Our workshops clean machine tools, fixtures and engine bays with compressed air, and short nozzles don't reach the places where chips and water collect.
We need a hand-held air blow gun with a long nozzle, to sell and to use ourselves, at 50,000 a year.

1. **Reach.** The nozzle reaches at least 450 mm beyond the head of the gun and passes between parts 8 mm apart.
2. **Aim.** The jet leaves 10 to 20 degrees off the nozzle's line. The user can reset which way it points with an ordinary spanner.
3. **Air supply.** The gun works from 5 to 8 bar. It is rated for 10 bar and holds 15 bar in a proof test.
4. **Flow.** Full flow is 300 to 450 L/min at 6 bar, with a gentler jet at part squeeze.
5. **Control.** One hand works it, with at most 15 N at the fingers at 8 bar. It shuts by itself on release, with or without air, and shows no bubbles under water when shut.
6. **Abuse.** A clenched hand, 250 N at the fingers, does no damage.
7. **Hose connection.** It fits our European 7.2 profile quick couplers. The connector screws into a G 1/4 thread, so that sites with other couplers can change it.
8. **Handling.** The mass is at most 300 g, and the grip is at most 30 mm wide. The gun hangs on an 8 mm hook.
9. **Environment.** Oily, damp workshops, -10 to 60 °C.
10. **Life.** 500,000 squeezes.
11. **Cost.** Aim for 6 euros a gun, assembled and tested.
12. **Maker.** A plastics moulder with its own turning shop. It has no swaging machine, and assembly is bench work with hand tools and small presses.

---

## What the air and the hand ask for

A poppet valve closed by line pressure is the safe choice, but the hand must overcome that pressure. With a seal about 6.4 mm across, 8 bar pushes with 32 mm² × 0.8 MPa = 26 N. I allow 12 N for a return spring and 8 N for seal friction, so the stem needs about 46 N. The fingers may give 15 N, so the lever must multiply by at least 3.1.

The other cases are a 250 N clenched grip, 15 bar in the passages, and side force on a nozzle half a metre long.

## Choices that set the layout

| Question | Chosen | Rejected, and why |
|---|---|---|
| How the hand opens the valve | Long lever, 5.9:1 | Direct button: 46 N against a limit of 15 N |
| Where the valve lies | Across the top of the grip, square to it | In line with the barrel: this lever would push 38° off the stem's axis, and sin 38° = 0.62 of the push would load the guide sideways |
| Body | Moulded nylon with brass threads | Cast aluminium: twice the mass for the same walls (2.7 against 1.36 g/cm³), and more machining against a 6 euro target |
| Nozzle | 6 × 0.5 mm steel tube, cold drawn | 8 × 1 mm: no clearance in an 8 mm gap. 6 × 1 mm and 5 × 0.5 mm: the 4 mm bore needs 2.3 bar at 8 bar supply, and a blocked tip may have 2.07 |
| Tube joint | Nut and compression olive | Thread on the tube: an M6 × 1 thread is 0.6 mm deep and the wall only 0.5 mm, and it doesn't let the jet be set at any angle |

Air rises through the grip into a chamber behind the valve. It passes the seat, leaves the valve sleeve sideways and runs up the barrel. The barrel leans 52° forward from the grip's axis, so the nozzle points ahead of a relaxed wrist.

## Lever and stops

The fingers press about 75 mm from the pin, and the lever's pad acts 12.7 mm below it: 75 / 12.7 = 5.9, so 46 N at the stem takes 8 N at the fingers. A 19° swing gives 12.7 × sin 19° = 4.1 mm of stroke and about 40 mm of travel at the toe.

The pad is an arc centred under the pin. Its contact stays within 0.35 mm of the stem's axis through the whole swing, so the stem is pushed almost straight.

A clenched hand must not load the valve. At full swing a rib in the lever meets a gusset on the body, 0.6 mm before the stem would bottom. With 250 N at 75 mm and the stop about 23 mm below the pin, the gusset takes 250 × 75 / 23 ≈ 815 N. Its face is about 3 × 4.5 mm, so it sees some 60 MPa. The pin takes the difference, about 565 N.

## A valve that shuts tight and opens gently

The stem carries an O-ring that closes on a conical seat in a brass sleeve. The stem's head meets the sleeve's end at the same time, so line pressure can't crush the ring.

An O-ring that lifts off under pressure can be blown from its groove. A 6 mm collar on the stem therefore stays in the 6.15 mm throat for the first 1.4 mm of lift. The pressure falls across the collar, and this part of the stroke gives the gentle jet.

A second O-ring slides in the sleeve's 5 mm bore and stops air escaping at the lever. It never crosses a port, which matters over 500,000 squeezes. A third, on the sleeve's nose, separates inlet from outlet.

Two 2.2 mm cross holes set the flow. Their area is 7.6 mm². Ideal choked flow at 6 bar is about 83 L/min per mm², and with a coefficient of 0.6 that gives about 380 L/min.

The spring is 0.9 mm wire, 8.8 mm outside, with five active coils. At about 2.4 N/mm it gives 12 N shut and 22 N open. The 12 N exceeds the 8 N of friction, so the valve shuts without air.

The sleeve's M12 × 1.25 thread has room for six turns before the outlet port. At 15 bar the sleeve is pushed with 113 mm² × 1.5 MPa = 170 N. Half the thread's cylinder, π × 12 × 7.9 / 2 = 149 mm², carries that at 1.1 MPa. Anaerobic sealant locks and seals the thread.

## Half a metre of nozzle

The tube stands 497 mm out of the nut, measured along its line, with a 14° bend near the end. Its section modulus is 11 mm³, so annealed 304, which starts to yield at about 205 MPa, would give way at the nut under a side force of 4.5 N at the tip. The tube is therefore bought cold drawn, with a yield of at least 400 MPa, and stands 400 × 11 / 497 ≈ 9 N. The 8 mm gap rules out a much thicker tube.

The tube's root sits 16 mm deep in a brass spigot, and the nut's bore steadies it again outside. Slackening the nut lets the tip be turned, and tightening it wedges the olive between two cones and holds the aim.

The tip tapers to 5.6 mm. The shop can't swage, so the taper is ground and the 5 mm bore stays open.

Without relief, a blocked tip would reach line pressure, which can drive air through skin. It must stay below 2.07 bar at 8 bar supply, where about 380 × 9 / 7 = 490 L/min flows. Openings alone may not do: a 4 mm bore of 12.6 mm² needs 7 × 490 / (83 × 12.6) = 3.3 bar absolute, or 2.3 bar on the gauge, to pass that. The 5 mm bore of 19.6 mm² needs 2.1 bar absolute, or 1.1 bar on the gauge. Eight 2.5 mm relief openings ring the tube in two rows, 11 and 15 mm behind the tip. Their area is 39 mm², and with a coefficient of 0.6 they need 7 × 490 / (83 × 0.6 × 39) = 1.8 bar absolute, or 0.8 bar on the gauge. Even added together, bore and openings make 1.9 bar.

## Materials and processes at 50,000 a year

| Piece | Material | Process | What it asks of the shape |
|---|---|---|---|
| Body | PA6-GF30 | Moulded over two brass inserts, then tapped and reamed | Even walls; draft; bores that narrow inward |
| Lever | PA6-GF30 | Moulded, one slide for the hollow back | Thin ribs, open back |
| Inlet insert, outlet spigot | Brass C360 | Turned and knurled in one chucking | Plain ends for the mould to shut on |
| Seat sleeve | Brass C360 | Turned, hexagon milled, cross drilled | Seat and guide cut in one chucking |
| Valve stem | Brass C360 | Turned in one chucking | Largest diameters at the collet end |
| Nozzle nut | Brass C360 | Turned, knurled, flats milled | Run-out for the tap |
| Pivot pin | Brass C260 | Headed from wire, knurl rolled | No undercut |
| Nozzle tube | Stainless 304, cold drawn | Cross drilled, deburred, bent, tip ground, polished | Straight root for the clamp |
| Return spring | Stainless 301 | Coiled, ends ground | Travel left before solid |

The body's mould parts down the middle, with slides from the front and from below. The barrel's bore is formed by a loose core pin that carries the spigot into the mould and is pulled afterwards.

The coupler plug, the olive and the three O-rings are bought. All have standard sizes, and tooling for them would work against the price.

## Bench assembly

1. Mould the body over its inserts, pull the core pin, tap, ream and blow clean.
2. Grease and fit the O-rings, and slide the stem through the sleeve from the seat end.
3. Drop in the spring, and screw the sleeve in with sealant.
4. Hold the lever between the cheeks and press the pin in, taper first.
5. Screw in the coupler plug.
6. Slide nut and olive on the tube, push it home, aim the tip and tighten.
7. Test every gun for leaks, flow and lever return.

## Verdict against the brief

| Need | Verdict |
|---|---|
| Reach, 8 mm gap | Met: 497 mm, 6 mm tube, with the bend turned along the gap |
| Jet angle, resettable | Met: 14°, 15 mm spanner flats |
| Works from 5 to 8 bar; 10 bar rating, 15 bar proof | To be tested; the bought plug is rated for 12 bar, so its supplier must clear it for the proof test |
| Flow | To be tested; about 380 L/min expected |
| Finger force | Met by calculation: 8 N at 8 bar |
| Shuts without air; no bubbles | To be tested |
| 250 N grip | To be tested once the lever is thickened; see below |
| Coupler and thread | Met: 7.2 profile plug in G 1/4 |
| Mass | To be weighed; about 210 g expected |
| Grip width | Met: 24 mm at the foot, its widest place |
| 8 mm hook | Met: the loop takes a round of about 12 mm |
| Oil, damp, -10 to 60 °C | To be tested |
| 500,000 squeezes | To be tested |
| 6 euros | Not costed; moulded body, one-chucking turned parts and bought plug, olive and rings serve it |
| No swaging, bench assembly | Met: the tip is ground, and assembly takes hand tools and a small press |

These weak spots stay open:

- **Lever under a lasting grip.** If 250 N were held permanently, I estimate a margin of only 1.1 on the lever, where I would like 1.5. Its 3 mm front wall and 2.8 mm flanks must be thickened, and the creep worked out at 60 °C, before release.
- **Jammed stem.** If the stem stuck half way, a 250 N grip would put 1.5 kN on it. That is about 210 MPa at its 3 mm groove before any bending. The bending must be added, and the groove's root made thicker if the sum passes the brass's yield.
- **Rest stop.** The small lug under the barrel yields if the lever is pulled outward with about 100 N. It must grow, unless the buyer says that this is enough.
- **Inlet joint.** Nylon seals directly on the brass insert with no ring. Aged samples must prove it.
- **Blocked tip.** The 1.9 bar at a blocked tip is a sum, not a measurement, and if the relief openings are covered too, the tip reaches line pressure, which can drive air through skin. Before release a test must prove that the tip stays below 2.07 bar (30 psi, the limit in OSHA 1910.242) when it is blocked at 8 bar. Until then this is not a safety nozzle. It also needs a tip whose openings can't all be covered, or a pressure limiter; neither is in the model yet. In use some air leaves sideways through the openings; its share and the noise are unmeasured.

design.py (build123d, millimetres) builds the pieces and their assembly, and ends with product, the parts list, where each made piece names the folder of its shop programs. Its other words: bodies: what moves as one, the first standing still; joins: how the copies of a body hold; joints: a tree, each at 0 in the pose drawn; after: joints that move first; holds_by: the pair that keeps a setting, or hand, or load; stops: copies that meet at the end of a range; followers: pushed along until they touch; springs: their two ends; order: each copy with the way it comes from, and how far; show: about six seconds of the product at work; stands: false if it is held, hung or bolted down; comes_out: pulls right out; tube: a soft hose that may be pinched shut; yearly: how many are made in a year; spec: the ratings, loads, sizes and flows of such a product.

FILE: design.py
"""Long-nozzle air blow gun: a lever pushes a spring-closed poppet off its seat."""
from functools import cache
from math import cos, radians, sin, tan

from build123d import *


# Axes. The body's origin is the middle of the inlet; z runs up the grip and x to its back.
LEAN = 18
BARREL_ANGLE, BARREL_Z = 52, 98  # the barrel's axis crosses the grip's at this height
VALVE_Z = 105
BARREL = Pos(0, 0, BARREL_Z) * Rot(0, -BARREL_ANGLE, 0)
VALVE = Pos(0, 0, VALVE_Z) * Rot(0, 90, 0)

# Head of the body; places are along the barrel and above its axis, but the loop's corners are the body's (x, z)
WIDTH, MUZZLE, EDGE_R = 20, 63.5, 0.8
CHEEK_DEPTH, CHEEK_END, CHEEK_R, PIVOT_AT = 26.5, 28.5, 4, (56, -19.2)
SADDLE_TOP, SADDLE_R, SADDLE_END, SADDLE_RAMP = 6, 10.6, 38.5, 25
PANEL_AT, PANEL, PANEL_CORNER, PANEL_DEPTH = (30, -11.2), (32, 20.5), 5, 0.5
HUMP_Z, HUMP_ANGLE, HUMP_D, HUMP_FROM, HUMP_TO, HUMP_R, HUMP_BLEND = 105.6, 10, 18, -14, 8.6, 5, 5
LOOP_OUT, LOOP_R = [(-42.6, 145.4), (4.5, 128.2), (7.2, 111)], 4
LOOP_IN, LOOP_WIDTH = [(-30, 129), (-29, 135.7), (0.4, 125.3), (3, 110)], 6

# Grip
GRIP_FRONT = [(-16.5, 0), (-15.2, 6.5), (-14.8, 14), (-16.7, 24), (-18.7, 35), (-19.3, 46),
              (-18.6, 56.5), (-17.4, 67), (-18.1, 74.5), (-22, 82.5), (-28.3, 89.4)]
GRIP_R, GRIP_TOP, FLAT_END, FOOT_H, FOOT_LIP = 8, 102, -12.5, 2.2, 0.3
COLLAR_D, COLLAR_TOP, SPINE_WIDTH, SPINE_SINK = 21.6, 16, 3, 2.3
FOOT_POCKET_X, FOOT_POCKET = -11, (5, 14.6, 3.8)
RIB_Z, RIB_PITCH, RIB_THICK, RIB_EDGE, RIB_TOE, RIB_FRONT_ANGLE, RIB_BACK_ANGLE = 8.6, 6.15, 3.4, 1.3, 0.25, 21, 28
RIBS = [  # x of the chevron's front end, point and back; half its width
    (-13, 2, 14, 11.7), (-14, 2, 13.6, 11.7), (-13.8, 2, 13.7, 11.7), (-14.4, 2, 14.2, 11.7), (-15.8, 2, 14.5, 11.7),
    (-17, 2, 14.7, 11.7), (-17.8, 2, 14.7, 11.7), (-18.2, 2, 14.7, 11.7), (-18.2, 2, 14.4, 11.7), (-17.6, 1.8, 13.9, 11.6),
    (-16.8, 1.6, 13.2, 11.5), (-16.4, 1.2, 12.4, 11.3), (-16.6, 0.6, 11.5, 11.1), (-18, 0, 10.3, 10.8), (-18, -1, 9.2, 10.5)]

# Channel in the grip, which runs on as the lever's slot
DRAFT, RIB_DRAFT, EDGE_DRAFT = 0.6, 3, (2, 0.7)  # slides, ribs, and edges in x and z
SLOT_WIDTH, SLOT_FRONT = 16.2, -70
CHANNEL_Z, CROSS_RIB_AT, CROSS_RIB = 6.2, (-18, 33.7), 1.5
CHANNEL_FLOOR, CHANNEL_TOP, ROOF, POCKET_FLOOR, POCKET_Z = -6, 99, 7, -13.5, 108
VALVE_BOSS_D, BARREL_D, BOSS_D, BOSS_START = 17, 10.8, 19, 49
HEEL, HEEL_FROM, HEEL_TO, HEEL_WIDTH = 4.8, 60, 63, 9  # rest stop
GUSSET_WIDTH, GUSSET_FACE, GUSSET_FOOT = 3.6, 4.5, 88  # under the valve; the squeezed lever stops on it

# Air passages, all cored; places in the valve are x along its axis
AIR_BORE, AIR_TOP_BORE, PORT_D, PORT_END = 9.8, 8.1, 3.7, 17
VALVE_MOUTH, VALVE_THREAD, VALVE_PITCH, VALVE_TAPPED, VALVE_CORE = -28.8, 12, 1.25, -16, (11, 10.8)
LEAD_IN, NOSE_BORE, CHAMBER_END, SPRING_POCKET, SPRING_FLOOR = (-12.2, -11), 9.9, -7.5, 9.6, 5.6
# Seat sleeve. Anaerobic sealant locks and seals its thread, which lies past the seat. Six turns fit before the port; 15 bar shears them with 1 MPa.
FLANGE_D, FLANGE_H, DRIVE_D, DRIVE_AF, DRIVE_H = 14.8, 1.2, 7.8, 7, 8
SLEEVE_RELIEF, SLEEVE_THREAD_END, WAIST_D, NOSE_D, NOSE_START, SEAT = (10.3, 1.9), -18, 8.2, 9.75, -11.4, -7.8
GUIDE_D, GUIDE_END, THROAT_D, THROAT_END, SEAT_D, SEAT_ANGLE = 5, -18.5, 6.15, -17, 7.2, 30
CROSS_HOLE, CROSS_HOLE_AT = 2.2, -14.8  # it keeps the flow to about 380 L/min at 6 bar
# Valve stem and spring
STEM_D, STEM_TIP, STEM_RING_AT, STEM_WAIST_D, STEM_WAIST_START = 4.94, -47.5, -26.5, 3.6, -22.5
HEAD_D, HEAD_H, TAIL_D, STROKE, STEM_PLAY = 8.6, 1, 6.6, 4.7, 0.05
# The seat's ring is stretched into a deep groove. The keeper beside it fills the throat until the ring is well off the seat,
# so the pressure falls across the keeper and can't blow the ring out.
SEAT_ROOT, SEAT_GROOVE, KEEPER_D, KEEPER_H = 3.8, 1.7, 6, 0.6
SPRING_D, SPRING_WIRE, SPRING_COILS, SPRING_FREE = 8.8, 0.9, 5, 17.3  # 12 N shut, 22 N open
SPRING_LENGTH = SPRING_FLOOR - SEAT - HEAD_H

# O-rings (bore, cord), greased
NOSE_RING, SEAT_RING, STEM_RING = (8, 1.2), (3.5, 1.5), (3, 1.2)
GROOVE, LAND = 1.6, 0.9

# Lever, hanging plumb from its pin; its toe travels 40 mm
LEVER_WIDTH, LEVER_FACE, LEVER_CROWN, LEVER_BEVEL, LEVER_SWING = 14.4, 9, 0.3, 1.8, 19
LEVER_FRONT = [(-4.7, 9), (-6.8, 3), (-8.3, -2), (-7.3, -6.2), (-2.5, -10), (5.6, -17.6), (12, -25), (14.6, -32),
               (15, -40), (15.3, -46.5), (16.7, -55), (16, -65), (16.8, -72.5), (17.7, -79.5), (17.1, -90),
               (16.6, -100), (15.2, -108), (12.3, -113), (9.6, -116), (10.5, -118.2), (14, -119)]
LEVER_BACK = [(26.3, -91), (24.9, -102), (20.8, -111), (13.5, -118.6)]
LEVER_TOP = [(-10, 8.75), (3, 4), (12, -2.5), (25, -5)]
LEVER_WALL, LEVER_FLANK, HOLLOW_END = 3, 2.8, -112
PAD_WIDTH, PAD_ARM, PAD_ARC, HUB_D, HUB_WIDTH = 3.2, 12.7, (60, -25), 8, 15.4
LEVER_RIB = [(24.5, -21), (24.5, -72), (18.5, -96)]  # runs on from the pad and stiffens the knee
PIN_HOLE, PIN_LENGTH = 5, 21
PIN_PRESS, PIN_PLAY, PIN_TAPER = 0.05, 0.2, 0.8  # the hole is reamed, and the pin's last 2 mm are knurled
PIN_D = PIN_HOLE + PIN_PRESS

# Inlet: G 1/4 to ISO 228, with 12 mm of thread; it takes the taper R 1/4 of ISO 7 too
G_MAJOR, G_CORE, G_PITCH = 13.157, 11.8, 1.337
INSERT_D, INSERT_NECK, INSERT_LENGTH, INSERT_TAPPED, INSERT_BANDS = 17, 15.6, 16, 12.4, [(2, 5.5), (8.5, 12)]
INSERT_LIP = 2  # nylon wraps the insert's inner end: shrunk, it seals on the outside, and swollen, on the inside
# Plug: European 7.2 coupler profile, measured from its tip. It seals and holds in its coated taper thread; the hexagon stands clear.
PLUG_BORE, PLUG_NOSE, PLUG_SHANK, PLUG_GROOVE, PLUG_AF = 7.4, 10, 12, 9.6, 14
PLUG_LENGTH, PLUG_HEX, NOSE_LENGTH, GROOVE_FROM, GROOVE_TO, PLUG_RAMP = 26, 4, 5.5, 7.5, 11.5, 1
PLUG_THREAD, PLUG_GAP = 9.5, 0.5

# Outlet, measured from the muzzle
OUTLET_THREAD, OUTLET_PITCH, SPIGOT_FACE, SPIGOT_NOSE, SPIGOT_RELIEF = 12, 1, 9, 10.6, 1.5
SPIGOT_THREAD_END, NUT_TAPPED = 8, 8.8  # the thread ends short of the tap's lead, and is stronger than the spigot's neck
SPIGOT_D, SPIGOT_NECK, SPIGOT_SUNK, SPIGOT_BANDS = 14, 12, 20, [(-11, -8), (-5, -2)]
SPIGOT_STEP, SPIGOT_END_D = -15, 7.8  # the slim end keeps the nylon thin behind the boss
SOCKET_D, PILOT, SPIGOT_BORE = 6.1, 16, 5.5  # the tube bottoms in a socket, which takes its side loads
NUT_D, NUT_LENGTH, NUT_BAND, NUT_NOSE, NUT_AF, NUT_GAP, NUT_BORE = 19.5, 16, 5, 8.6, 15, 0.8, 6.2
KNURL_TEETH, KNURL_DEPTH = 60, 0.25
TUBE_D, TUBE_WALL, TUBE_STRAIGHT, TUBE_BEND, TUBE_BEND_R, TUBE_TIP = 6, 0.5, 451, 14, 60, 39  # cold drawn, yield at least 400 MPa
TAPER_D, TAPER_LENGTH = 5.6, 7
VENT_D, VENTS_AT = 2.5, (24, 28)  # two rows of four relief openings, from the bend's end; they keep a blocked tip below 2.07 bar
# The nut wedges a 6 mm compression olive between two cones: it bites the tube, seals it and keeps its aim.
OLIVE_D, OLIVE_END, OLIVE_LENGTH, OLIVE_ANGLE, CONE_D = 8.4, 6.4, 5, 30, 8
CHAMFER, BREAK = 0.5, 0.2


def slope(degrees):
    return tan(radians(degrees))


def on_barrel(along, above):
    """The body's (x, z) of a place given along the barrel and above its axis."""
    place = (BARREL * Pos(above, 0, along)).position
    return place.X, place.Z


PIVOT = on_barrel(*PIVOT_AT)
# The pad is an arc about a point under the pin: it bears on a line across the stem's flat end, and pushes along the stem.
PAD_CENTRE = Vector(0, -PAD_ARM).rotate(Axis.Z, LEAN)
PAD_R = STEM_TIP - STEM_PLAY - PIVOT[0]
PAD = PAD_CENTRE.X + PAD_R


def on_squeezed_lever(x, z):
    """The body's (x, z) of a place on the lever at the end of its swing."""
    place = (Pos(PIVOT[0], 0, PIVOT[1]) * Rot(0, LEAN - LEVER_SWING, 0) * Pos(x, 0, z)).position
    return place.X, place.Z


def turned(outline):
    """A solid of revolution about z, from (diameter, z) corners."""
    with BuildPart() as part:
        with BuildSketch(Plane.XZ):
            Polygon(*[(d / 2, z) for d, z in outline], align=None)
        revolve(axis=Axis.Z)
    return part.part


def blade(outline, width, start):
    """An (x, z) outline as a slab about y = 0, of this width at x = start and drafted from there along x."""
    end = max((v.X for v in outline.vertices()), key=lambda x: abs(x - start))
    narrow = width / 2 - abs(end - start) * slope(DRAFT)
    with BuildPart() as part:
        with BuildSketch():
            Polygon((start, -width / 2), (end, -narrow), (end, narrow), (start, width / 2), align=None)
        extrude(amount=2 * BARREL_Z, both=True)
        extrude(outline, amount=width, both=True, mode=Mode.INTERSECT)
    return part.part


def side(*corners):
    with BuildSketch(Plane.XZ) as outline:
        Polygon(*corners, align=None)
    return outline.sketch


def grip_plan(centre, half, back):
    """Flat cheeks that run back into a round."""
    flat = WIDTH / 2
    with BuildSketch() as plan:
        with BuildLine():
            sides = Polyline((centre, -half), (FLAT_END, -flat), (SLOT_FRONT, -flat), (SLOT_FRONT, flat), (FLAT_END, flat), (centre, half))
            ThreePointArc(sides @ 1, (back, 0), sides @ 0)
        make_face()
    return plan.sketch


def drafted(outline, way):
    """An (x, z) outline drawn out to both sides, its edges leaning back from the middle."""
    with BuildPart() as part:
        extrude(outline, amount=WIDTH, dir=(way * slope(EDGE_DRAFT[0]), 1, way * slope(EDGE_DRAFT[1])))
        mirror(about=Plane.XZ)
    return part.part


def body_front():
    """All that lies above the foot and behind the front edges of grip and cheeks."""
    top = on_barrel(MUZZLE, WIDTH)
    with BuildSketch(Plane.XZ) as outline:
        with BuildLine():
            front = Spline(*GRIP_FRONT, on_barrel(CHEEK_END, -CHEEK_DEPTH))
            FilletPolyline(front @ 1, on_barrel(MUZZLE, -CHEEK_DEPTH), top, radius=CHEEK_R)
            Polyline(top, (WIDTH, top[1]), (WIDTH, 0), front @ 0)
        make_face()
    return outline.sketch


def rib_section(x, z, half):
    root = RIB_THICK / 2 + half * slope(RIB_DRAFT)
    with BuildSketch(Plane.YZ.offset(x)) as section:
        with Locations((0, z)):
            Polygon((0, -root), (half, -RIB_THICK / 2), (half, RIB_THICK / 2), (0, root), (-half, RIB_THICK / 2), (-half, -RIB_THICK / 2), align=None)
        fillet([v for v in section.vertices() if abs(v.X) > half / 2], RIB_EDGE)
    return section.sketch


def rib(z, front, point, back, half):
    """One chevron: legs that run down to a low toe on the cheeks, and a half ring that slopes down round the back."""
    stretch = (back - point) / half
    shear = Matrix([[stretch, 0, 0, point], [0, 1, 0, 0], [-stretch * slope(RIB_BACK_ANGLE), 0, 1, z]])
    with BuildPart() as ring:
        revolve(rib_section(0, 0, half).split(Plane.XZ), Axis.Z, 180)
    with BuildPart() as chevron:
        loft([rib_section(point, z, half), rib_section(front, z - (point - front) * slope(RIB_FRONT_ANGLE), WIDTH / 2 + RIB_TOE)], ruled=True)
        add(ring.part.transform_geometry(shear))
    return chevron.part


def collar():
    return turned([(0, 0), (COLLAR_D, 0), (COLLAR_D, COLLAR_TOP), (0, COLLAR_TOP + COLLAR_D / 2)])


def hanging_loop():
    with BuildPart() as loop:
        with BuildSketch(Plane.XZ) as strap:
            Polygon(*LOOP_OUT, *LOOP_IN[::-1], on_barrel(MUZZLE - 1, SADDLE_TOP), align=None)
            fillet(strap.vertices().sort_by_distance(LOOP_OUT[1])[0], LOOP_R)
            fillet(strap.vertices().sort_by_distance(LOOP_IN[2])[0], LOOP_R / 3)
        extrude(amount=LOOP_WIDTH / 2, dir=(0, -1, 0))
        draft(loop.faces().sort_by(Axis.Y)[1:-1], Plane.XZ, 2 * DRAFT)
        fillet(loop.faces().sort_by(Axis.Y)[0].edges(), EDGE_R)
        mirror(about=Plane.XZ)
    return loop.part


def barrel():
    """Flat cheeks with a half-round top, which drops to a saddle under the loop."""
    saddle = BARREL * Pos(SADDLE_TOP - SADDLE_R, 0, 0)
    with BuildPart() as head:
        with BuildSketch(Plane(BARREL)):
            with BuildLine():
                top = ThreePointArc((0, -WIDTH / 2), (WIDTH / 2, 0), (0, WIDTH / 2))
                Polyline(top @ 1, (-2 * WIDTH, WIDTH / 2), (-2 * WIDTH, -WIDTH / 2), top @ 0)
            make_face()
        extrude(amount=MUZZLE + 1)
        with BuildSketch(Plane(saddle * Rot(90, -90, 0))):
            Polygon((SADDLE_R, -1), (WIDTH, -1), (WIDTH, SADDLE_END + (WIDTH - SADDLE_R) / slope(SADDLE_RAMP)), (SADDLE_R, SADDLE_END), align=None)
        revolve(axis=Axis(saddle), revolution_arc=180, mode=Mode.SUBTRACT)
    return head.part


def hump():
    """The end of the spring chamber."""
    with BuildPart() as dome:
        add(turned([(0, HUMP_FROM), (HUMP_D, HUMP_FROM), (HUMP_D, HUMP_TO - HUMP_D / 2 * slope(RIB_DRAFT)), (0, HUMP_TO)]))
        fillet(dome.edges().filter_by(GeomType.CIRCLE).sort_by(Axis.Z)[-1], HUMP_R)
    return Pos(0, 0, HUMP_Z) * Rot(0, 90 - HUMP_ANGLE, 0) * dome.part


@cache
def body_outside():
    spine = [(back - SPINE_SINK, RIB_Z + k * RIB_PITCH - (back - point) * slope(RIB_BACK_ANGLE)) for k, (_, point, back, _) in enumerate(RIBS)]
    _, point, back, half = RIBS[0]
    with BuildPart() as body:
        Box(3 * WIDTH, WIDTH, 2 * GRIP_TOP)
        add(barrel())
        extrude(grip_plan(0, GRIP_R, GRIP_R), amount=2 * BARREL_Z, mode=Mode.INTERSECT)
        add(hump())
        fillet(body.edges(Select.NEW), HUMP_BLEND)
        extrude(grip_plan(point, half + FOOT_LIP, back + FOOT_LIP), amount=FOOT_H)
        add(collar())
        add(drafted(body_front(), 1), mode=Mode.INTERSECT)
        fillet([rim for rim in body.edges(Select.NEW) if (rim @ 0.5).Z > FOOT_H and abs((rim @ 0.5).Y) > WIDTH / 4], EDGE_R)
        add(hanging_loop())
        extrude(side((0, spine[0][1]), *spine, (0, spine[-1][1])), amount=SPINE_WIDTH / 2, both=True)
        with BuildSketch(Plane.XZ.offset(WIDTH / 2)) as panel:  # recess for the label
            with Locations(on_barrel(*PANEL_AT)):
                Rectangle(*PANEL, rotation=BARREL_ANGLE - 90)
            chamfer(panel.vertices(), PANEL_CORNER)
        recess = extrude(amount=-PANEL_DEPTH, mode=Mode.SUBTRACT)
        mirror(recess, Plane.XZ, mode=Mode.SUBTRACT)
        add([rib(RIB_Z + k * RIB_PITCH, *row) for k, row in enumerate(RIBS)])
    return body.part


def channel():
    """The room for the lever, open toward the front; it runs on beside the barrel to keep the walls even."""
    def level(place, to):
        return to, place[1] + (to - place[0]) * slope(DRAFT)

    def hanging(place, to):
        return to, place[1] - (to - place[0]) * slope(DRAFT)

    x, z = CROSS_RIB_AT
    rib_under, rib_over = (x, z - CROSS_RIB / 2), (x, z + CROSS_RIB / 2)
    roof_end, roof_front, lug = on_barrel(BOSS_START, -ROOF), on_barrel(MUZZLE + 1, -ROOF), on_barrel(HEEL_FROM, PIVOT_AT[1] + HEEL)
    pocket_top = on_barrel(BOSS_START - ROOF * slope(BARREL_ANGLE + 2 * DRAFT), 0)
    outline = side(level((x, CHANNEL_Z), SLOT_FRONT), level((x, CHANNEL_Z), CHANNEL_FLOOR),
                   hanging(rib_under, CHANNEL_FLOOR), rib_under, rib_over, level(rib_over, CHANNEL_FLOOR),
                   hanging((VALVE_MOUTH, CHANNEL_TOP), CHANNEL_FLOOR), (VALVE_MOUTH, CHANNEL_TOP), (VALVE_MOUTH, POCKET_Z),
                   level((VALVE_MOUTH, POCKET_Z), POCKET_FLOOR), (POCKET_FLOOR, BARREL_Z - POCKET_FLOOR / slope(BARREL_ANGLE)),
                   pocket_top, roof_end, roof_front, hanging(roof_front, SLOT_FRONT))
    stop = side(lug, on_barrel(HEEL_TO, PIVOT_AT[1] + HEEL), on_barrel(HEEL_TO, 0), hanging(lug, VALVE_MOUTH))
    knee_x, knee_z = LEVER_RIB[0]
    knee = on_squeezed_lever(knee_x, knee_z)
    gusset = side(knee, on_squeezed_lever(knee_x, knee_z - GUSSET_FACE), (0, GUSSET_FOOT), level(knee, 0))
    with BuildPart() as room:
        add(blade(outline, SLOT_WIDTH, SLOT_FRONT))
        add(blade(gusset, GUSSET_WIDTH, 0), mode=Mode.SUBTRACT)
        add(blade(stop, HEEL_WIDTH, VALVE_MOUTH), mode=Mode.SUBTRACT)
        Cylinder(GRIP_R, 2 * VALVE_Z, mode=Mode.SUBTRACT)
        add(collar(), mode=Mode.SUBTRACT)
        add(BARREL * turned([(0, 0), (BARREL_D + 3 * BOSS_START * slope(DRAFT), 0), (BARREL_D, BOSS_START),
                             (BOSS_D, BOSS_START), (BOSS_D, MUZZLE - BREAK), (0, MUZZLE - BREAK)]), mode=Mode.SUBTRACT)
        for back in (0, WIDTH):  # the boss runs out level behind the spigot's bands
            with BuildSketch(Plane(Pos(back, 0, 0) * BARREL * Pos(0, 0, BOSS_START))):
                Circle(BOSS_D / 2 + back * slope(2 * DRAFT))
        loft(mode=Mode.SUBTRACT)
        add(VALVE * turned([(0, VALVE_MOUTH), (VALVE_BOSS_D, VALVE_MOUTH),
                            (VALVE_BOSS_D - 2 * VALVE_MOUTH * slope(DRAFT), 0), (0, 0)]), mode=Mode.SUBTRACT)
    return room.part


def valve_core():
    return VALVE * turned([(0, VALVE_MOUTH), (VALVE_THREAD + 2 * BREAK, VALVE_MOUTH), (VALVE_CORE[0], VALVE_MOUTH + VALVE_PITCH / 2), (VALVE_CORE[1], LEAD_IN[0]),
                           (NOSE_BORE, LEAD_IN[1]), (NOSE_BORE, CHAMBER_END), (SPRING_POCKET, SPRING_FLOOR), (0, SPRING_FLOOR)])


def grip_bore():
    lip = INSERT_LENGTH - INSERT_LIP
    return turned([(0, 0), (G_CORE, 0), (G_CORE, lip), (AIR_BORE, lip), (AIR_TOP_BORE, VALVE_Z), (0, VALVE_Z)])

def foot_pocket():
    """Cores out the foot from below."""
    with BuildPart() as pocket:
        with BuildSketch():
            with Locations((FOOT_POCKET_X, 0)):
                RectangleRounded(*FOOT_POCKET[:2], EDGE_R)
        extrude(amount=FOOT_POCKET[2], taper=RIB_DRAFT)
        Cone(COLLAR_D / 2 - BREAK, COLLAR_D / 2, FOOT_POCKET[2], align=(Align.CENTER, Align.CENTER, Align.MIN), mode=Mode.SUBTRACT)
    return pocket.part


def barrel_bore():
    """It meets the valve's bore ahead of the lead-in, where that is wider than the sleeve's ring."""
    return BARREL * turned([(0, PORT_END), (PORT_D, PORT_END), (SPIGOT_BORE - BREAK / 2, MUZZLE - SPIGOT_SUNK), (0, MUZZLE - SPIGOT_SUNK)])


def pin_hole(d):
    return Rot(90, 0, 0) * Solid.make_cylinder(d / 2, 2 * WIDTH, Plane.XY.offset(-WIDTH))


def banded(neck, d, start, end, bands):
    # The outside of a moulded-in bush: plain ends, and two bands with a groove between them, whose knurl is drawn plain
    return [(neck, start), *[corner for a, b in bands for corner in ((neck, a), (d, a), (d, b), (neck, b))], (neck, end)]


INSERT_OUTSIDE = banded(INSERT_NECK, INSERT_D, 0, INSERT_LENGTH, INSERT_BANDS)

SPIGOT_OUTSIDE = [(SPIGOT_END_D, -SPIGOT_SUNK), (SPIGOT_END_D, SPIGOT_STEP), *banded(SPIGOT_NECK, SPIGOT_D, SPIGOT_STEP, 0, SPIGOT_BANDS)]
MUZZLE_AT = BARREL * Pos(0, 0, MUZZLE)


def inlet_blank():
    """The inlet insert before it is tapped."""
    return turned([*INSERT_OUTSIDE, (G_CORE, INSERT_LENGTH), (G_CORE, 0)])


def make_body():
    with BuildPart() as body:
        add(body_outside())
        pin_seat = Pos(PIVOT[0], 0, PIVOT[1]) * pin_hole(PIN_HOLE)
        spigot_room = MUZZLE_AT * turned([(0, -SPIGOT_SUNK), *SPIGOT_OUTSIDE, (0, 0)])
        tapped = VALVE * turned([(0, VALVE_MOUTH), (VALVE_THREAD, VALVE_MOUTH), (VALVE_THREAD, VALVE_TAPPED), (0, VALVE_TAPPED)])
        add([channel(), valve_core(), tapped, grip_bore(), barrel_bore(), foot_pocket(), inlet_blank(), spigot_room, pin_seat], mode=Mode.SUBTRACT)
    return body.part


def lever_front(back, y=0):
    """All behind the lever's front curve, set back by so much."""
    with BuildSketch(Plane.XZ.offset(-y)) as outline:
        with BuildLine():
            front = Spline(*[(x + back, z) for x, z in LEVER_FRONT])
            Polyline(front @ 1, (2 * WIDTH, LEVER_FRONT[-1][1] - 1), (2 * WIDTH, LEVER_FRONT[0][1]), front @ 0)
        make_face()
    return outline.sketch


def lever_back():
    """All in front of the lever's heel, top and back edges."""
    with BuildSketch(Plane.XZ) as outline:
        with BuildLine():
            back = Spline(*LEVER_BACK, tangents=[(0, -1), (-1, -1)])
            Polyline(back @ 1, (LEVER_TOP[0][0], LEVER_BACK[-1][1] - WIDTH), *LEVER_TOP, back @ 0)
        make_face()
    return outline.sketch


def lever_hollow():
    """The room in the lever's back, less the web whose edge presses the stem and which runs on as a rib."""
    rear = 2 * WIDTH
    with BuildSketch(Plane.XZ) as outline:
        add(Plane.XZ.to_local_coords(lever_front(LEVER_WALL)))
        Polygon((-WIDTH, -HEEL - CHAMFER), (HEEL, -HEEL), (HEEL, HEEL), (rear, HEEL + 2), (rear, HOLLOW_END - 1), (-WIDTH, HOLLOW_END),
                align=None, mode=Mode.INTERSECT)
    with BuildSketch(Plane.XZ) as web:
        with BuildLine():
            pad = CenterArc(PAD_CENTRE, PAD_R, PAD_ARC[0], PAD_ARC[1] - PAD_ARC[0])
            Polyline(pad @ 1, *LEVER_RIB, (-WIDTH, LEVER_RIB[-1][1]), (-WIDTH, 0), pad @ 0)
        make_face()
    with BuildPart() as room:
        add(blade(outline.sketch, LEVER_WIDTH - 2 * LEVER_FLANK + 2 * (rear - PAD) * slope(DRAFT), rear))
        add(blade(web.sketch, PAD_WIDTH + 2 * (PAD + WIDTH) * slope(DRAFT), -WIDTH), mode=Mode.SUBTRACT)
    return room.part


def lever_outside():
    # The front's crown is drawn as two shallow facets between the bevels
    steps = [(LEVER_BEVEL, -LEVER_WIDTH / 2), (LEVER_CROWN, -LEVER_FACE / 2), (0, 0), (LEVER_CROWN, LEVER_FACE / 2), (LEVER_BEVEL, LEVER_WIDTH / 2)]
    with BuildPart() as lever:
        loft([lever_front(*step) for step in steps], ruled=True)
        add(drafted(lever_back(), -1), mode=Mode.INTERSECT)
        Cylinder(HUB_D / 2, HUB_WIDTH, rotation=(90, 0, 0))
    return lever.part


def make_lever():
    with BuildPart() as lever:
        add(lever_outside())
        add([lever_hollow(), pin_hole(PIN_D + PIN_PLAY)], mode=Mode.SUBTRACT)
    return lever.part


def make_pivot_pin():
    end = PIN_LENGTH / 2
    with BuildPart() as pin:
        add(turned([(0, -end), (PIN_D - PIN_TAPER, -end), (PIN_D, -end + PIN_TAPER), (PIN_D, end), (0, end)]))
        fillet(pin.edges().filter_by(GeomType.CIRCLE).sort_by(Axis.Z)[-1], CHAMFER)
    return pin.part


def make_inlet_insert():
    return turned([*INSERT_OUTSIDE, (G_CORE, INSERT_LENGTH), (G_CORE, INSERT_TAPPED), (G_MAJOR, INSERT_TAPPED), (G_MAJOR, BREAK), (G_MAJOR + 2 * BREAK, 0)])


TIP = -PLUG_LENGTH
PLUG_CORNERS = PLUG_AF / cos(radians(30))
PLUG_OUTSIDE = [  # from the tip to the hexagon
    (PLUG_NOSE - 2 * CHAMFER, TIP), (PLUG_NOSE, TIP + CHAMFER), (PLUG_NOSE, TIP + NOSE_LENGTH), (PLUG_SHANK, TIP + NOSE_LENGTH + PLUG_RAMP),
    (PLUG_SHANK, TIP + GROOVE_FROM), (PLUG_GROOVE, TIP + GROOVE_FROM + PLUG_RAMP), (PLUG_GROOVE, TIP + GROOVE_TO - PLUG_RAMP), (PLUG_SHANK, TIP + GROOVE_TO),
    (PLUG_SHANK, -PLUG_HEX), (PLUG_AF, -PLUG_HEX), (PLUG_CORNERS + 1, -PLUG_HEX + (PLUG_CORNERS + 1 - PLUG_AF) / 2 * slope(30))]
PLUG_SCREW = [(G_MAJOR - 2 * PLUG_RAMP, PLUG_THREAD), (G_MAJOR, PLUG_THREAD - PLUG_RAMP), (G_MAJOR, 0)]  # the thread's taper of 1:16 is drawn plain


def make_coupler_plug():
    with BuildPart() as plug:
        add(turned([(PLUG_BORE, TIP), *PLUG_OUTSIDE, (PLUG_CORNERS + 1, 0), *PLUG_SCREW[::-1], (PLUG_BORE, PLUG_THREAD)]))
        with BuildSketch():
            RegularPolygon(PLUG_AF / 2, 6, major_radius=False)
        extrude(amount=PLUG_LENGTH, both=True, mode=Mode.INTERSECT)
    return plug.part


SPIGOT_SCREW = [(SPIGOT_NOSE, SPIGOT_FACE), (SPIGOT_NOSE, SPIGOT_THREAD_END + (OUTLET_THREAD - SPIGOT_NOSE) / 2),
                (OUTLET_THREAD, SPIGOT_THREAD_END), (OUTLET_THREAD, SPIGOT_RELIEF)]
SPIGOT_TURNED = [*SPIGOT_OUTSIDE, (SPIGOT_NOSE, 0), (SPIGOT_NOSE, SPIGOT_RELIEF), *SPIGOT_SCREW[::-1]]


def cone_length(large, small):
    return (large - small) / 2 / slope(OLIVE_ANGLE)


OLIVE_AT = SPIGOT_FACE + OLIVE_LENGTH / 2 - cone_length(CONE_D, OLIVE_END)
NUT_FLOOR = 2 * OLIVE_AT - SPIGOT_FACE - NUT_GAP
SOCKET = [(CONE_D, SPIGOT_FACE), (SOCKET_D, SPIGOT_FACE - cone_length(CONE_D, SOCKET_D)), (SOCKET_D, SPIGOT_FACE - PILOT)]


def make_outlet_spigot():
    return turned([*SPIGOT_TURNED, *SOCKET, (SPIGOT_BORE, SPIGOT_FACE - PILOT), (SPIGOT_BORE, -SPIGOT_SUNK)])


def make_olive():
    end = OLIVE_LENGTH / 2
    crown = end - cone_length(OLIVE_D, OLIVE_END)
    return turned([(TUBE_D, -end), (OLIVE_END, -end), (OLIVE_D, -crown), (OLIVE_D, crown), (OLIVE_END, end), (TUBE_D, end)])


NUT_OUTSIDE = [(NUT_D - 2 * CHAMFER, 0), (NUT_D, CHAMFER), (NUT_D, NUT_BAND - CHAMFER), (NUT_NOSE, NUT_LENGTH)]


def make_nozzle_nut():
    core = OUTLET_THREAD - OUTLET_PITCH
    with BuildPart() as nut:
        add(turned([(OUTLET_THREAD, 0), *NUT_OUTSIDE, (NUT_BORE, NUT_LENGTH), (NUT_BORE, NUT_FLOOR + cone_length(CONE_D, NUT_BORE)), (CONE_D, NUT_FLOOR),
                    (core, NUT_FLOOR), (core, NUT_TAPPED), (OUTLET_THREAD, NUT_TAPPED)]))
        with BuildSketch(Plane.XY.offset(NUT_BAND)):  # spanner flats
            Circle(NUT_D)
            RegularPolygon(NUT_AF / 2, 6, major_radius=False, mode=Mode.SUBTRACT)
        extrude(amount=NUT_LENGTH, mode=Mode.SUBTRACT)
        with BuildSketch():  # straight knurl
            with PolarLocations(NUT_D / 2, KNURL_TEETH):
                RegularPolygon(KNURL_DEPTH, 4)
        extrude(amount=NUT_BAND, mode=Mode.SUBTRACT)
    return nut.part


TUBE_BORE = TUBE_D - 2 * TUBE_WALL
BEND_START = NUT_GAP + NUT_LENGTH - SPIGOT_FACE + TUBE_STRAIGHT - TUBE_BEND_R * slope(TUBE_BEND / 2)
BEND_END = Pos(-TUBE_BEND_R, 0, BEND_START) * Rot(0, -TUBE_BEND, 0) * Pos(TUBE_BEND_R, 0, 0)


def make_nozzle_tube():
    with BuildPart() as tube:
        with BuildSketch(Plane.XY.offset(BEND_START)) as wall:
            Circle(TUBE_D / 2)
            Circle(TUBE_BORE / 2, mode=Mode.SUBTRACT)
        revolve(wall.sketch, Axis((-TUBE_BEND_R, 0, BEND_START), (0, -1, 0)), TUBE_BEND)
        extrude(wall.sketch, amount=-PILOT - BEND_START)
        add(BEND_END * turned([(TUBE_BORE, 0), (TUBE_D, 0), (TUBE_D, TUBE_TIP - TAPER_LENGTH), (TAPER_D, TUBE_TIP), (TUBE_BORE, TUBE_TIP)]))
        with Locations(*[BEND_END * Pos(0, 0, at) for at in VENTS_AT]):
            for way in ((90, 0, 0), (0, 90, 0)):
                Cylinder(VENT_D / 2, 2 * TUBE_D, rotation=way, mode=Mode.SUBTRACT)
    return tube.part


FLANGE_FRONT = VALVE_MOUTH - FLANGE_H
SLEEVE_FRONT = FLANGE_FRONT - DRIVE_H
NOSE_RING_AT = SEAT - LAND - GROOVE / 2
SLEEVE_INSIDE = [  # the throat is wider than the stem's ring, which so passes the cross holes untouched
    (SEAT_D, SEAT), (THROAT_D, SEAT - (SEAT_D - THROAT_D) / 2 / slope(SEAT_ANGLE)), (THROAT_D, THROAT_END), (GUIDE_D, GUIDE_END)]
SLEEVE_OUTSIDE = [  # from the seat to the flange, before the grooves are cut
    (NOSE_D - 2 * BREAK, SEAT), (NOSE_D, SEAT - BREAK), (NOSE_D, SLEEVE_THREAD_END),
    (VALVE_THREAD, SLEEVE_THREAD_END - 0.8 * VALVE_PITCH), (VALVE_THREAD, VALVE_MOUTH), (FLANGE_D, VALVE_MOUTH), (FLANGE_D, SLEEVE_FRONT)]
SLEEVE_GROOVES = [(NOSE_RING[0], NOSE_RING_AT + GROOVE / 2, NOSE_RING_AT - GROOVE / 2), (WAIST_D, NOSE_START, SLEEVE_THREAD_END),
                  (SLEEVE_RELIEF[0], VALVE_MOUTH + SLEEVE_RELIEF[1], VALVE_MOUTH), (DRIVE_D, FLANGE_FRONT, SLEEVE_FRONT)]


def groove(d, start, end):
    return turned([(d, start), (WIDTH, start), (WIDTH, end), (d, end)])


def make_seat_sleeve():
    with BuildPart() as sleeve:
        add(turned([*SLEEVE_OUTSIDE, (GUIDE_D + 2 * BREAK, SLEEVE_FRONT), (GUIDE_D, SLEEVE_FRONT + BREAK), *SLEEVE_INSIDE[::-1]]))
        add([groove(*g) for g in SLEEVE_GROOVES], mode=Mode.SUBTRACT)
        with BuildSketch(Plane.XY.offset(FLANGE_FRONT)):  # hexagon for a socket spanner
            Circle(FLANGE_D)
            RegularPolygon(DRIVE_AF / 2, 6, major_radius=False, mode=Mode.SUBTRACT)
        extrude(amount=-DRIVE_H, mode=Mode.SUBTRACT)
        with Locations((0, 0, CROSS_HOLE_AT)):
            Cylinder(CROSS_HOLE / 2, WIDTH, rotation=(0, 90, 0), mode=Mode.SUBTRACT)
    return sleeve.part


STEM_END = SPRING_FLOOR - STROKE
KEEPER_END = SEAT - SEAT_GROOVE
KEEPER_RAMP = (KEEPER_D - STEM_WAIST_D) / 2
STEM_WAIST_END = KEEPER_END - KEEPER_H - KEEPER_RAMP
STEM_NOSE = [(STEM_D - 2 * CHAMFER, STEM_TIP), (STEM_D, STEM_TIP + CHAMFER / slope(30))]
STEM_GROOVES = [(STEM_RING[0], STEM_RING_AT - GROOVE / 2, STEM_RING_AT + GROOVE / 2), (SEAT_ROOT, KEEPER_END, SEAT), (TAIL_D, SEAT + HEAD_H, STEM_END)]


def make_valve_stem():
    with BuildPart() as stem:
        add(turned([(0, STEM_TIP), *STEM_NOSE, (STEM_D, STEM_WAIST_START - (STEM_D - STEM_WAIST_D) / 2), (STEM_WAIST_D, STEM_WAIST_START), (STEM_WAIST_D, STEM_WAIST_END),
                    (KEEPER_D, STEM_WAIST_END + KEEPER_RAMP), (KEEPER_D, SEAT), (HEAD_D, SEAT), (HEAD_D, STEM_END), (0, STEM_END)]))
        add([groove(*g) for g in STEM_GROOVES], mode=Mode.SUBTRACT)
    return stem.part


def make_return_spring():
    # The room that the coils take when the valve is shut
    return turned([(SPRING_D - 2 * SPRING_WIRE, 0), (SPRING_D, 0), (SPRING_D, SPRING_LENGTH), (SPRING_D - 2 * SPRING_WIRE, SPRING_LENGTH)])


def o_ring(bore, cord):
    return Solid.make_torus((bore + cord) / 2, cord / 2)


GUN = Pos(0, 0, (PLUG_LENGTH + PLUG_GAP) * cos(radians(LEAN)) + PLUG_NOSE / 2 * sin(radians(LEAN))) * Rot(0, -LEAN, 0)
HINGE = GUN * Pos(PIVOT[0], 0, PIVOT[1]) * Rot(0, LEAN, 0)
OUTLET = GUN * MUZZLE_AT


def in_valve(x):
    return GUN * VALVE * Pos(0, 0, x)


if __name__ == "__main__":
    assembly = Compound(children=[
        GUN * make_body(),  # Body-1
        GUN * make_inlet_insert(),  # Inlet insert-1
        GUN * Pos(0, 0, -PLUG_GAP) * make_coupler_plug(),  # Coupler plug-1
        HINGE * make_lever(),  # Lever-1
        HINGE * Rot(90, 0, 0) * make_pivot_pin(),  # Pivot pin-1
        in_valve(0) * make_seat_sleeve(),  # Seat sleeve-1
        in_valve(NOSE_RING_AT) * o_ring(*NOSE_RING),  # Inner sleeve O-ring-1
        in_valve(0) * make_valve_stem(),  # Valve stem-1
        in_valve(STEM_RING_AT) * o_ring(*STEM_RING),  # Stem O-ring-1
        in_valve(SEAT - SEAT_RING[1] / 2) * o_ring(*SEAT_RING),  # Seat O-ring-1
        in_valve(SEAT + HEAD_H) * make_return_spring(),  # Return spring-1
        OUTLET * make_outlet_spigot(),  # Outlet spigot-1
        OUTLET * Pos(0, 0, OLIVE_AT) * make_olive(),  # Olive-1
        OUTLET * Pos(0, 0, SPIGOT_FACE) * make_nozzle_tube(),  # Nozzle tube-1
        OUTLET * Pos(0, 0, NUT_GAP) * make_nozzle_nut(),  # Nozzle nut-1
    ])


def thread(male, d, pitch, start, end):
    return [{"male": male, "d": d, "pitch": pitch, "from": [0, 0, start], "to": [0, 0, end]}]


def made(folder, material, finish, **more):
    return {"folder": folder, "material": material, "finish": finish, **more}


def ring(bore, cord):
    return {"bought": f"ORING {bore}x{cord}", "material": "rubber NBR", "finish": "black rubber"}


def put(name, way, travel):
    return {"put": [name], "from": way, "travel": travel}


UP, IN, OUT = Plane(GUN).z_dir, Plane(in_valve(0)).z_dir, Plane(OUTLET).z_dir
NYLON, BRASS, PIN_BRASS, STAINLESS, SPRING_STEEL = "PA6-GF30", "brass C360", "brass C260", "stainless steel 304", "stainless spring steel 301"
BLACK = "#2b2b2d plastic"
FINGERS = HINGE * Pos(17, 0, -75)  # where a hand squeezes

product = {
    "name": "Long-nozzle air blow gun",
    "yearly": 50000,
    "pieces": {
        "Body": made("body", NYLON, BLACK, threads=[{"male": False, "d": VALVE_THREAD, "pitch": VALVE_PITCH,
                                                     "from": [VALVE_MOUTH, 0, VALVE_Z], "to": [VALVE_TAPPED, 0, VALVE_Z]}]),
        "Lever": made("lever", NYLON, BLACK),
        "Pivot pin": made("pivot_pin", PIN_BRASS, "brass"),
        "Inlet insert": made("inlet_insert", BRASS, "brass", threads=thread(False, G_MAJOR, G_PITCH, 0, INSERT_TAPPED)),
        "Coupler plug": {"bought": "coupler plug, European 7.2 profile, hardened, 12 bar, R 1/4 with PTFE coat", "material": "steel", "finish": "nickel",
                         "threads": thread(True, G_MAJOR, G_PITCH, PLUG_THREAD, 0)},
        "Seat sleeve": made("seat_sleeve", BRASS, "brass", threads=thread(True, VALVE_THREAD, VALVE_PITCH, SLEEVE_THREAD_END, VALVE_MOUTH + SLEEVE_RELIEF[1])),
        "Valve stem": made("valve_stem", BRASS, "brass"),
        "Return spring": made("return_spring", SPRING_STEEL, "stainless steel"),
        "Outlet spigot": made("outlet_spigot", BRASS, "brass", threads=thread(True, OUTLET_THREAD, OUTLET_PITCH, SPIGOT_THREAD_END, SPIGOT_RELIEF)),
        "Nozzle nut": made("nozzle_nut", BRASS, "brass", threads=thread(False, OUTLET_THREAD, OUTLET_PITCH, 0, NUT_TAPPED)),
        "Nozzle tube": made("nozzle_tube", STAINLESS, "polished stainless steel"),
        "Inner sleeve O-ring": ring(*NOSE_RING),
        "Stem O-ring": ring(*STEM_RING),
        "Seat O-ring": ring(*SEAT_RING),
        "Olive": {"bought": "compression olive for 6 mm tube", "material": "brass", "finish": "brass"},
    },
    "bodies": {"gun": ["Body-1"], "lever": ["Lever-1"], "nut": ["Nozzle nut-1"], "tube": ["Nozzle tube-1", "Olive-1"],
               "stem": ["Valve stem-1", "Stem O-ring-1", "Seat O-ring-1"]},
    "joins": [["Body-1", "Inlet insert-1", "overmould"], ["Body-1", "Outlet spigot-1", "overmould"], ["Pivot pin-1", "Body-1", "press"],
              ["Seat sleeve-1", "Body-1", "glue"], ["Olive-1", "Nozzle tube-1", "crimp"]],
    "joints": [
        {"name": "squeeze", "type": "hinge", "on": "gun", "moves": "lever", "at": HINGE.position, "axis": [0, -1, 0],
         "range": [0, LEVER_SWING], "holds_by": "hand"},
        {"name": "valve", "type": "slide", "on": "gun", "moves": "stem", "at": in_valve(SEAT).position, "axis": IN, "range": [0, STROKE]},
        {"name": "slacken", "type": "screw", "on": "gun", "moves": "nut", "at": OUTLET.position, "axis": OUT,
         "pitch": OUTLET_PITCH, "range": [0, 360 * NUT_FLOOR / OUTLET_PITCH], "comes_out": True},
        {"name": "aim", "type": "hinge", "on": "gun", "moves": "tube", "at": OUTLET.position, "axis": OUT,
         "after": {"slacken": 90}, "holds_by": ["Nozzle nut-1", "Olive-1"]},
    ],
    "stops": [
        {"joint": "squeeze", "at": 0, "between": ["Lever-1", "Body-1"]},
        {"joint": "squeeze", "at": LEVER_SWING, "between": ["Lever-1", "Body-1"]},
        {"joint": "valve", "at": 0, "between": ["Valve stem-1", "Seat sleeve-1"]},
        {"joint": "valve", "at": STROKE, "between": ["Valve stem-1", "Body-1"]},  # the lever stops on the gusset 0.6 before this
    ],
    "followers": [{"joint": "valve", "between": ["Valve stem-1", "Lever-1"], "toward": -1}],
    "springs": [{"copy": "Return spring-1", "from": ["stem", in_valve(SEAT + HEAD_H).position], "to": ["gun", in_valve(SPRING_FLOOR).position]}],

    "order": [
        {"put": ["Body-1"]},
        put("Inlet insert-1", -UP, 15),  # stands in the mould, and is never pushed in
        put("Outlet spigot-1", OUT, 15),  # stands in the mould too
        {"group": "poppet", "steps": [{"put": ["Valve stem-1"]}, put("Seat O-ring-1", -IN, 45), put("Stem O-ring-1", -IN, 25)]},
        {"group": "valve", "steps": [{"put": ["Seat sleeve-1"]}, put("Inner sleeve O-ring-1", IN, 6),
                                     put("@poppet", IN, 45), put("Return spring-1", IN, 10)]},
        put("@valve", -IN, 80),
        put("Lever-1", -IN, 50),
        put("Pivot pin-1", [0, -1, 0], 25),
        put("Coupler plug-1", -UP, 15),
        {"group": "nozzle", "steps": [{"put": ["Nozzle tube-1"]}, put("Nozzle nut-1", -OUT, 30), put("Olive-1", -OUT, 22)]},
        put("@nozzle", OUT, 25),
    ],
    "show": [{"move": {"squeeze": LEVER_SWING}, "seconds": 1.2}, {"move": {"squeeze": 0}, "seconds": 0.8},
             {"move": {"slacken": 90}, "seconds": 0.4}, {"move": {"aim": 180}, "seconds": 1.2}, {"move": {"slacken": 0}, "seconds": 0.4},
             {"move": {"squeeze": LEVER_SWING}, "seconds": 1.2}, {"move": {"squeeze": 0}, "seconds": 0.8}],
    "stands": False,
    "spec": {
        "mates": [["Inlet insert-1", "G1/4"]],
        "celsius": [-10, 60],
        "loads": [{"in": "Body-1", "bar": 10},
                  {"joint": "squeeze", "newtons": 250},
                  {"on": "Lever-1", "newtons": 250, "way": [1, 0, 0], "at": FINGERS.position}],
        "work": [{"drive": "squeeze", "by": "hand", "out": "valve", "travel": 4, "newtons": 50}],
        "flows": [{"of": "air", "bar": 8.3, "in": (GUN * Pos(0, 0, TIP + 2)).position,
                   "out": (OUTLET * Pos(0, 0, SPIGOT_FACE) * BEND_END * Pos(0, 0, VENTS_AT[0] - VENT_D / 2 - 2)).position,  # just before the relief openings
                   "open": {"squeeze": LEVER_SWING}, "shut": {"squeeze": 0}, "bore": 3}],
    },
}
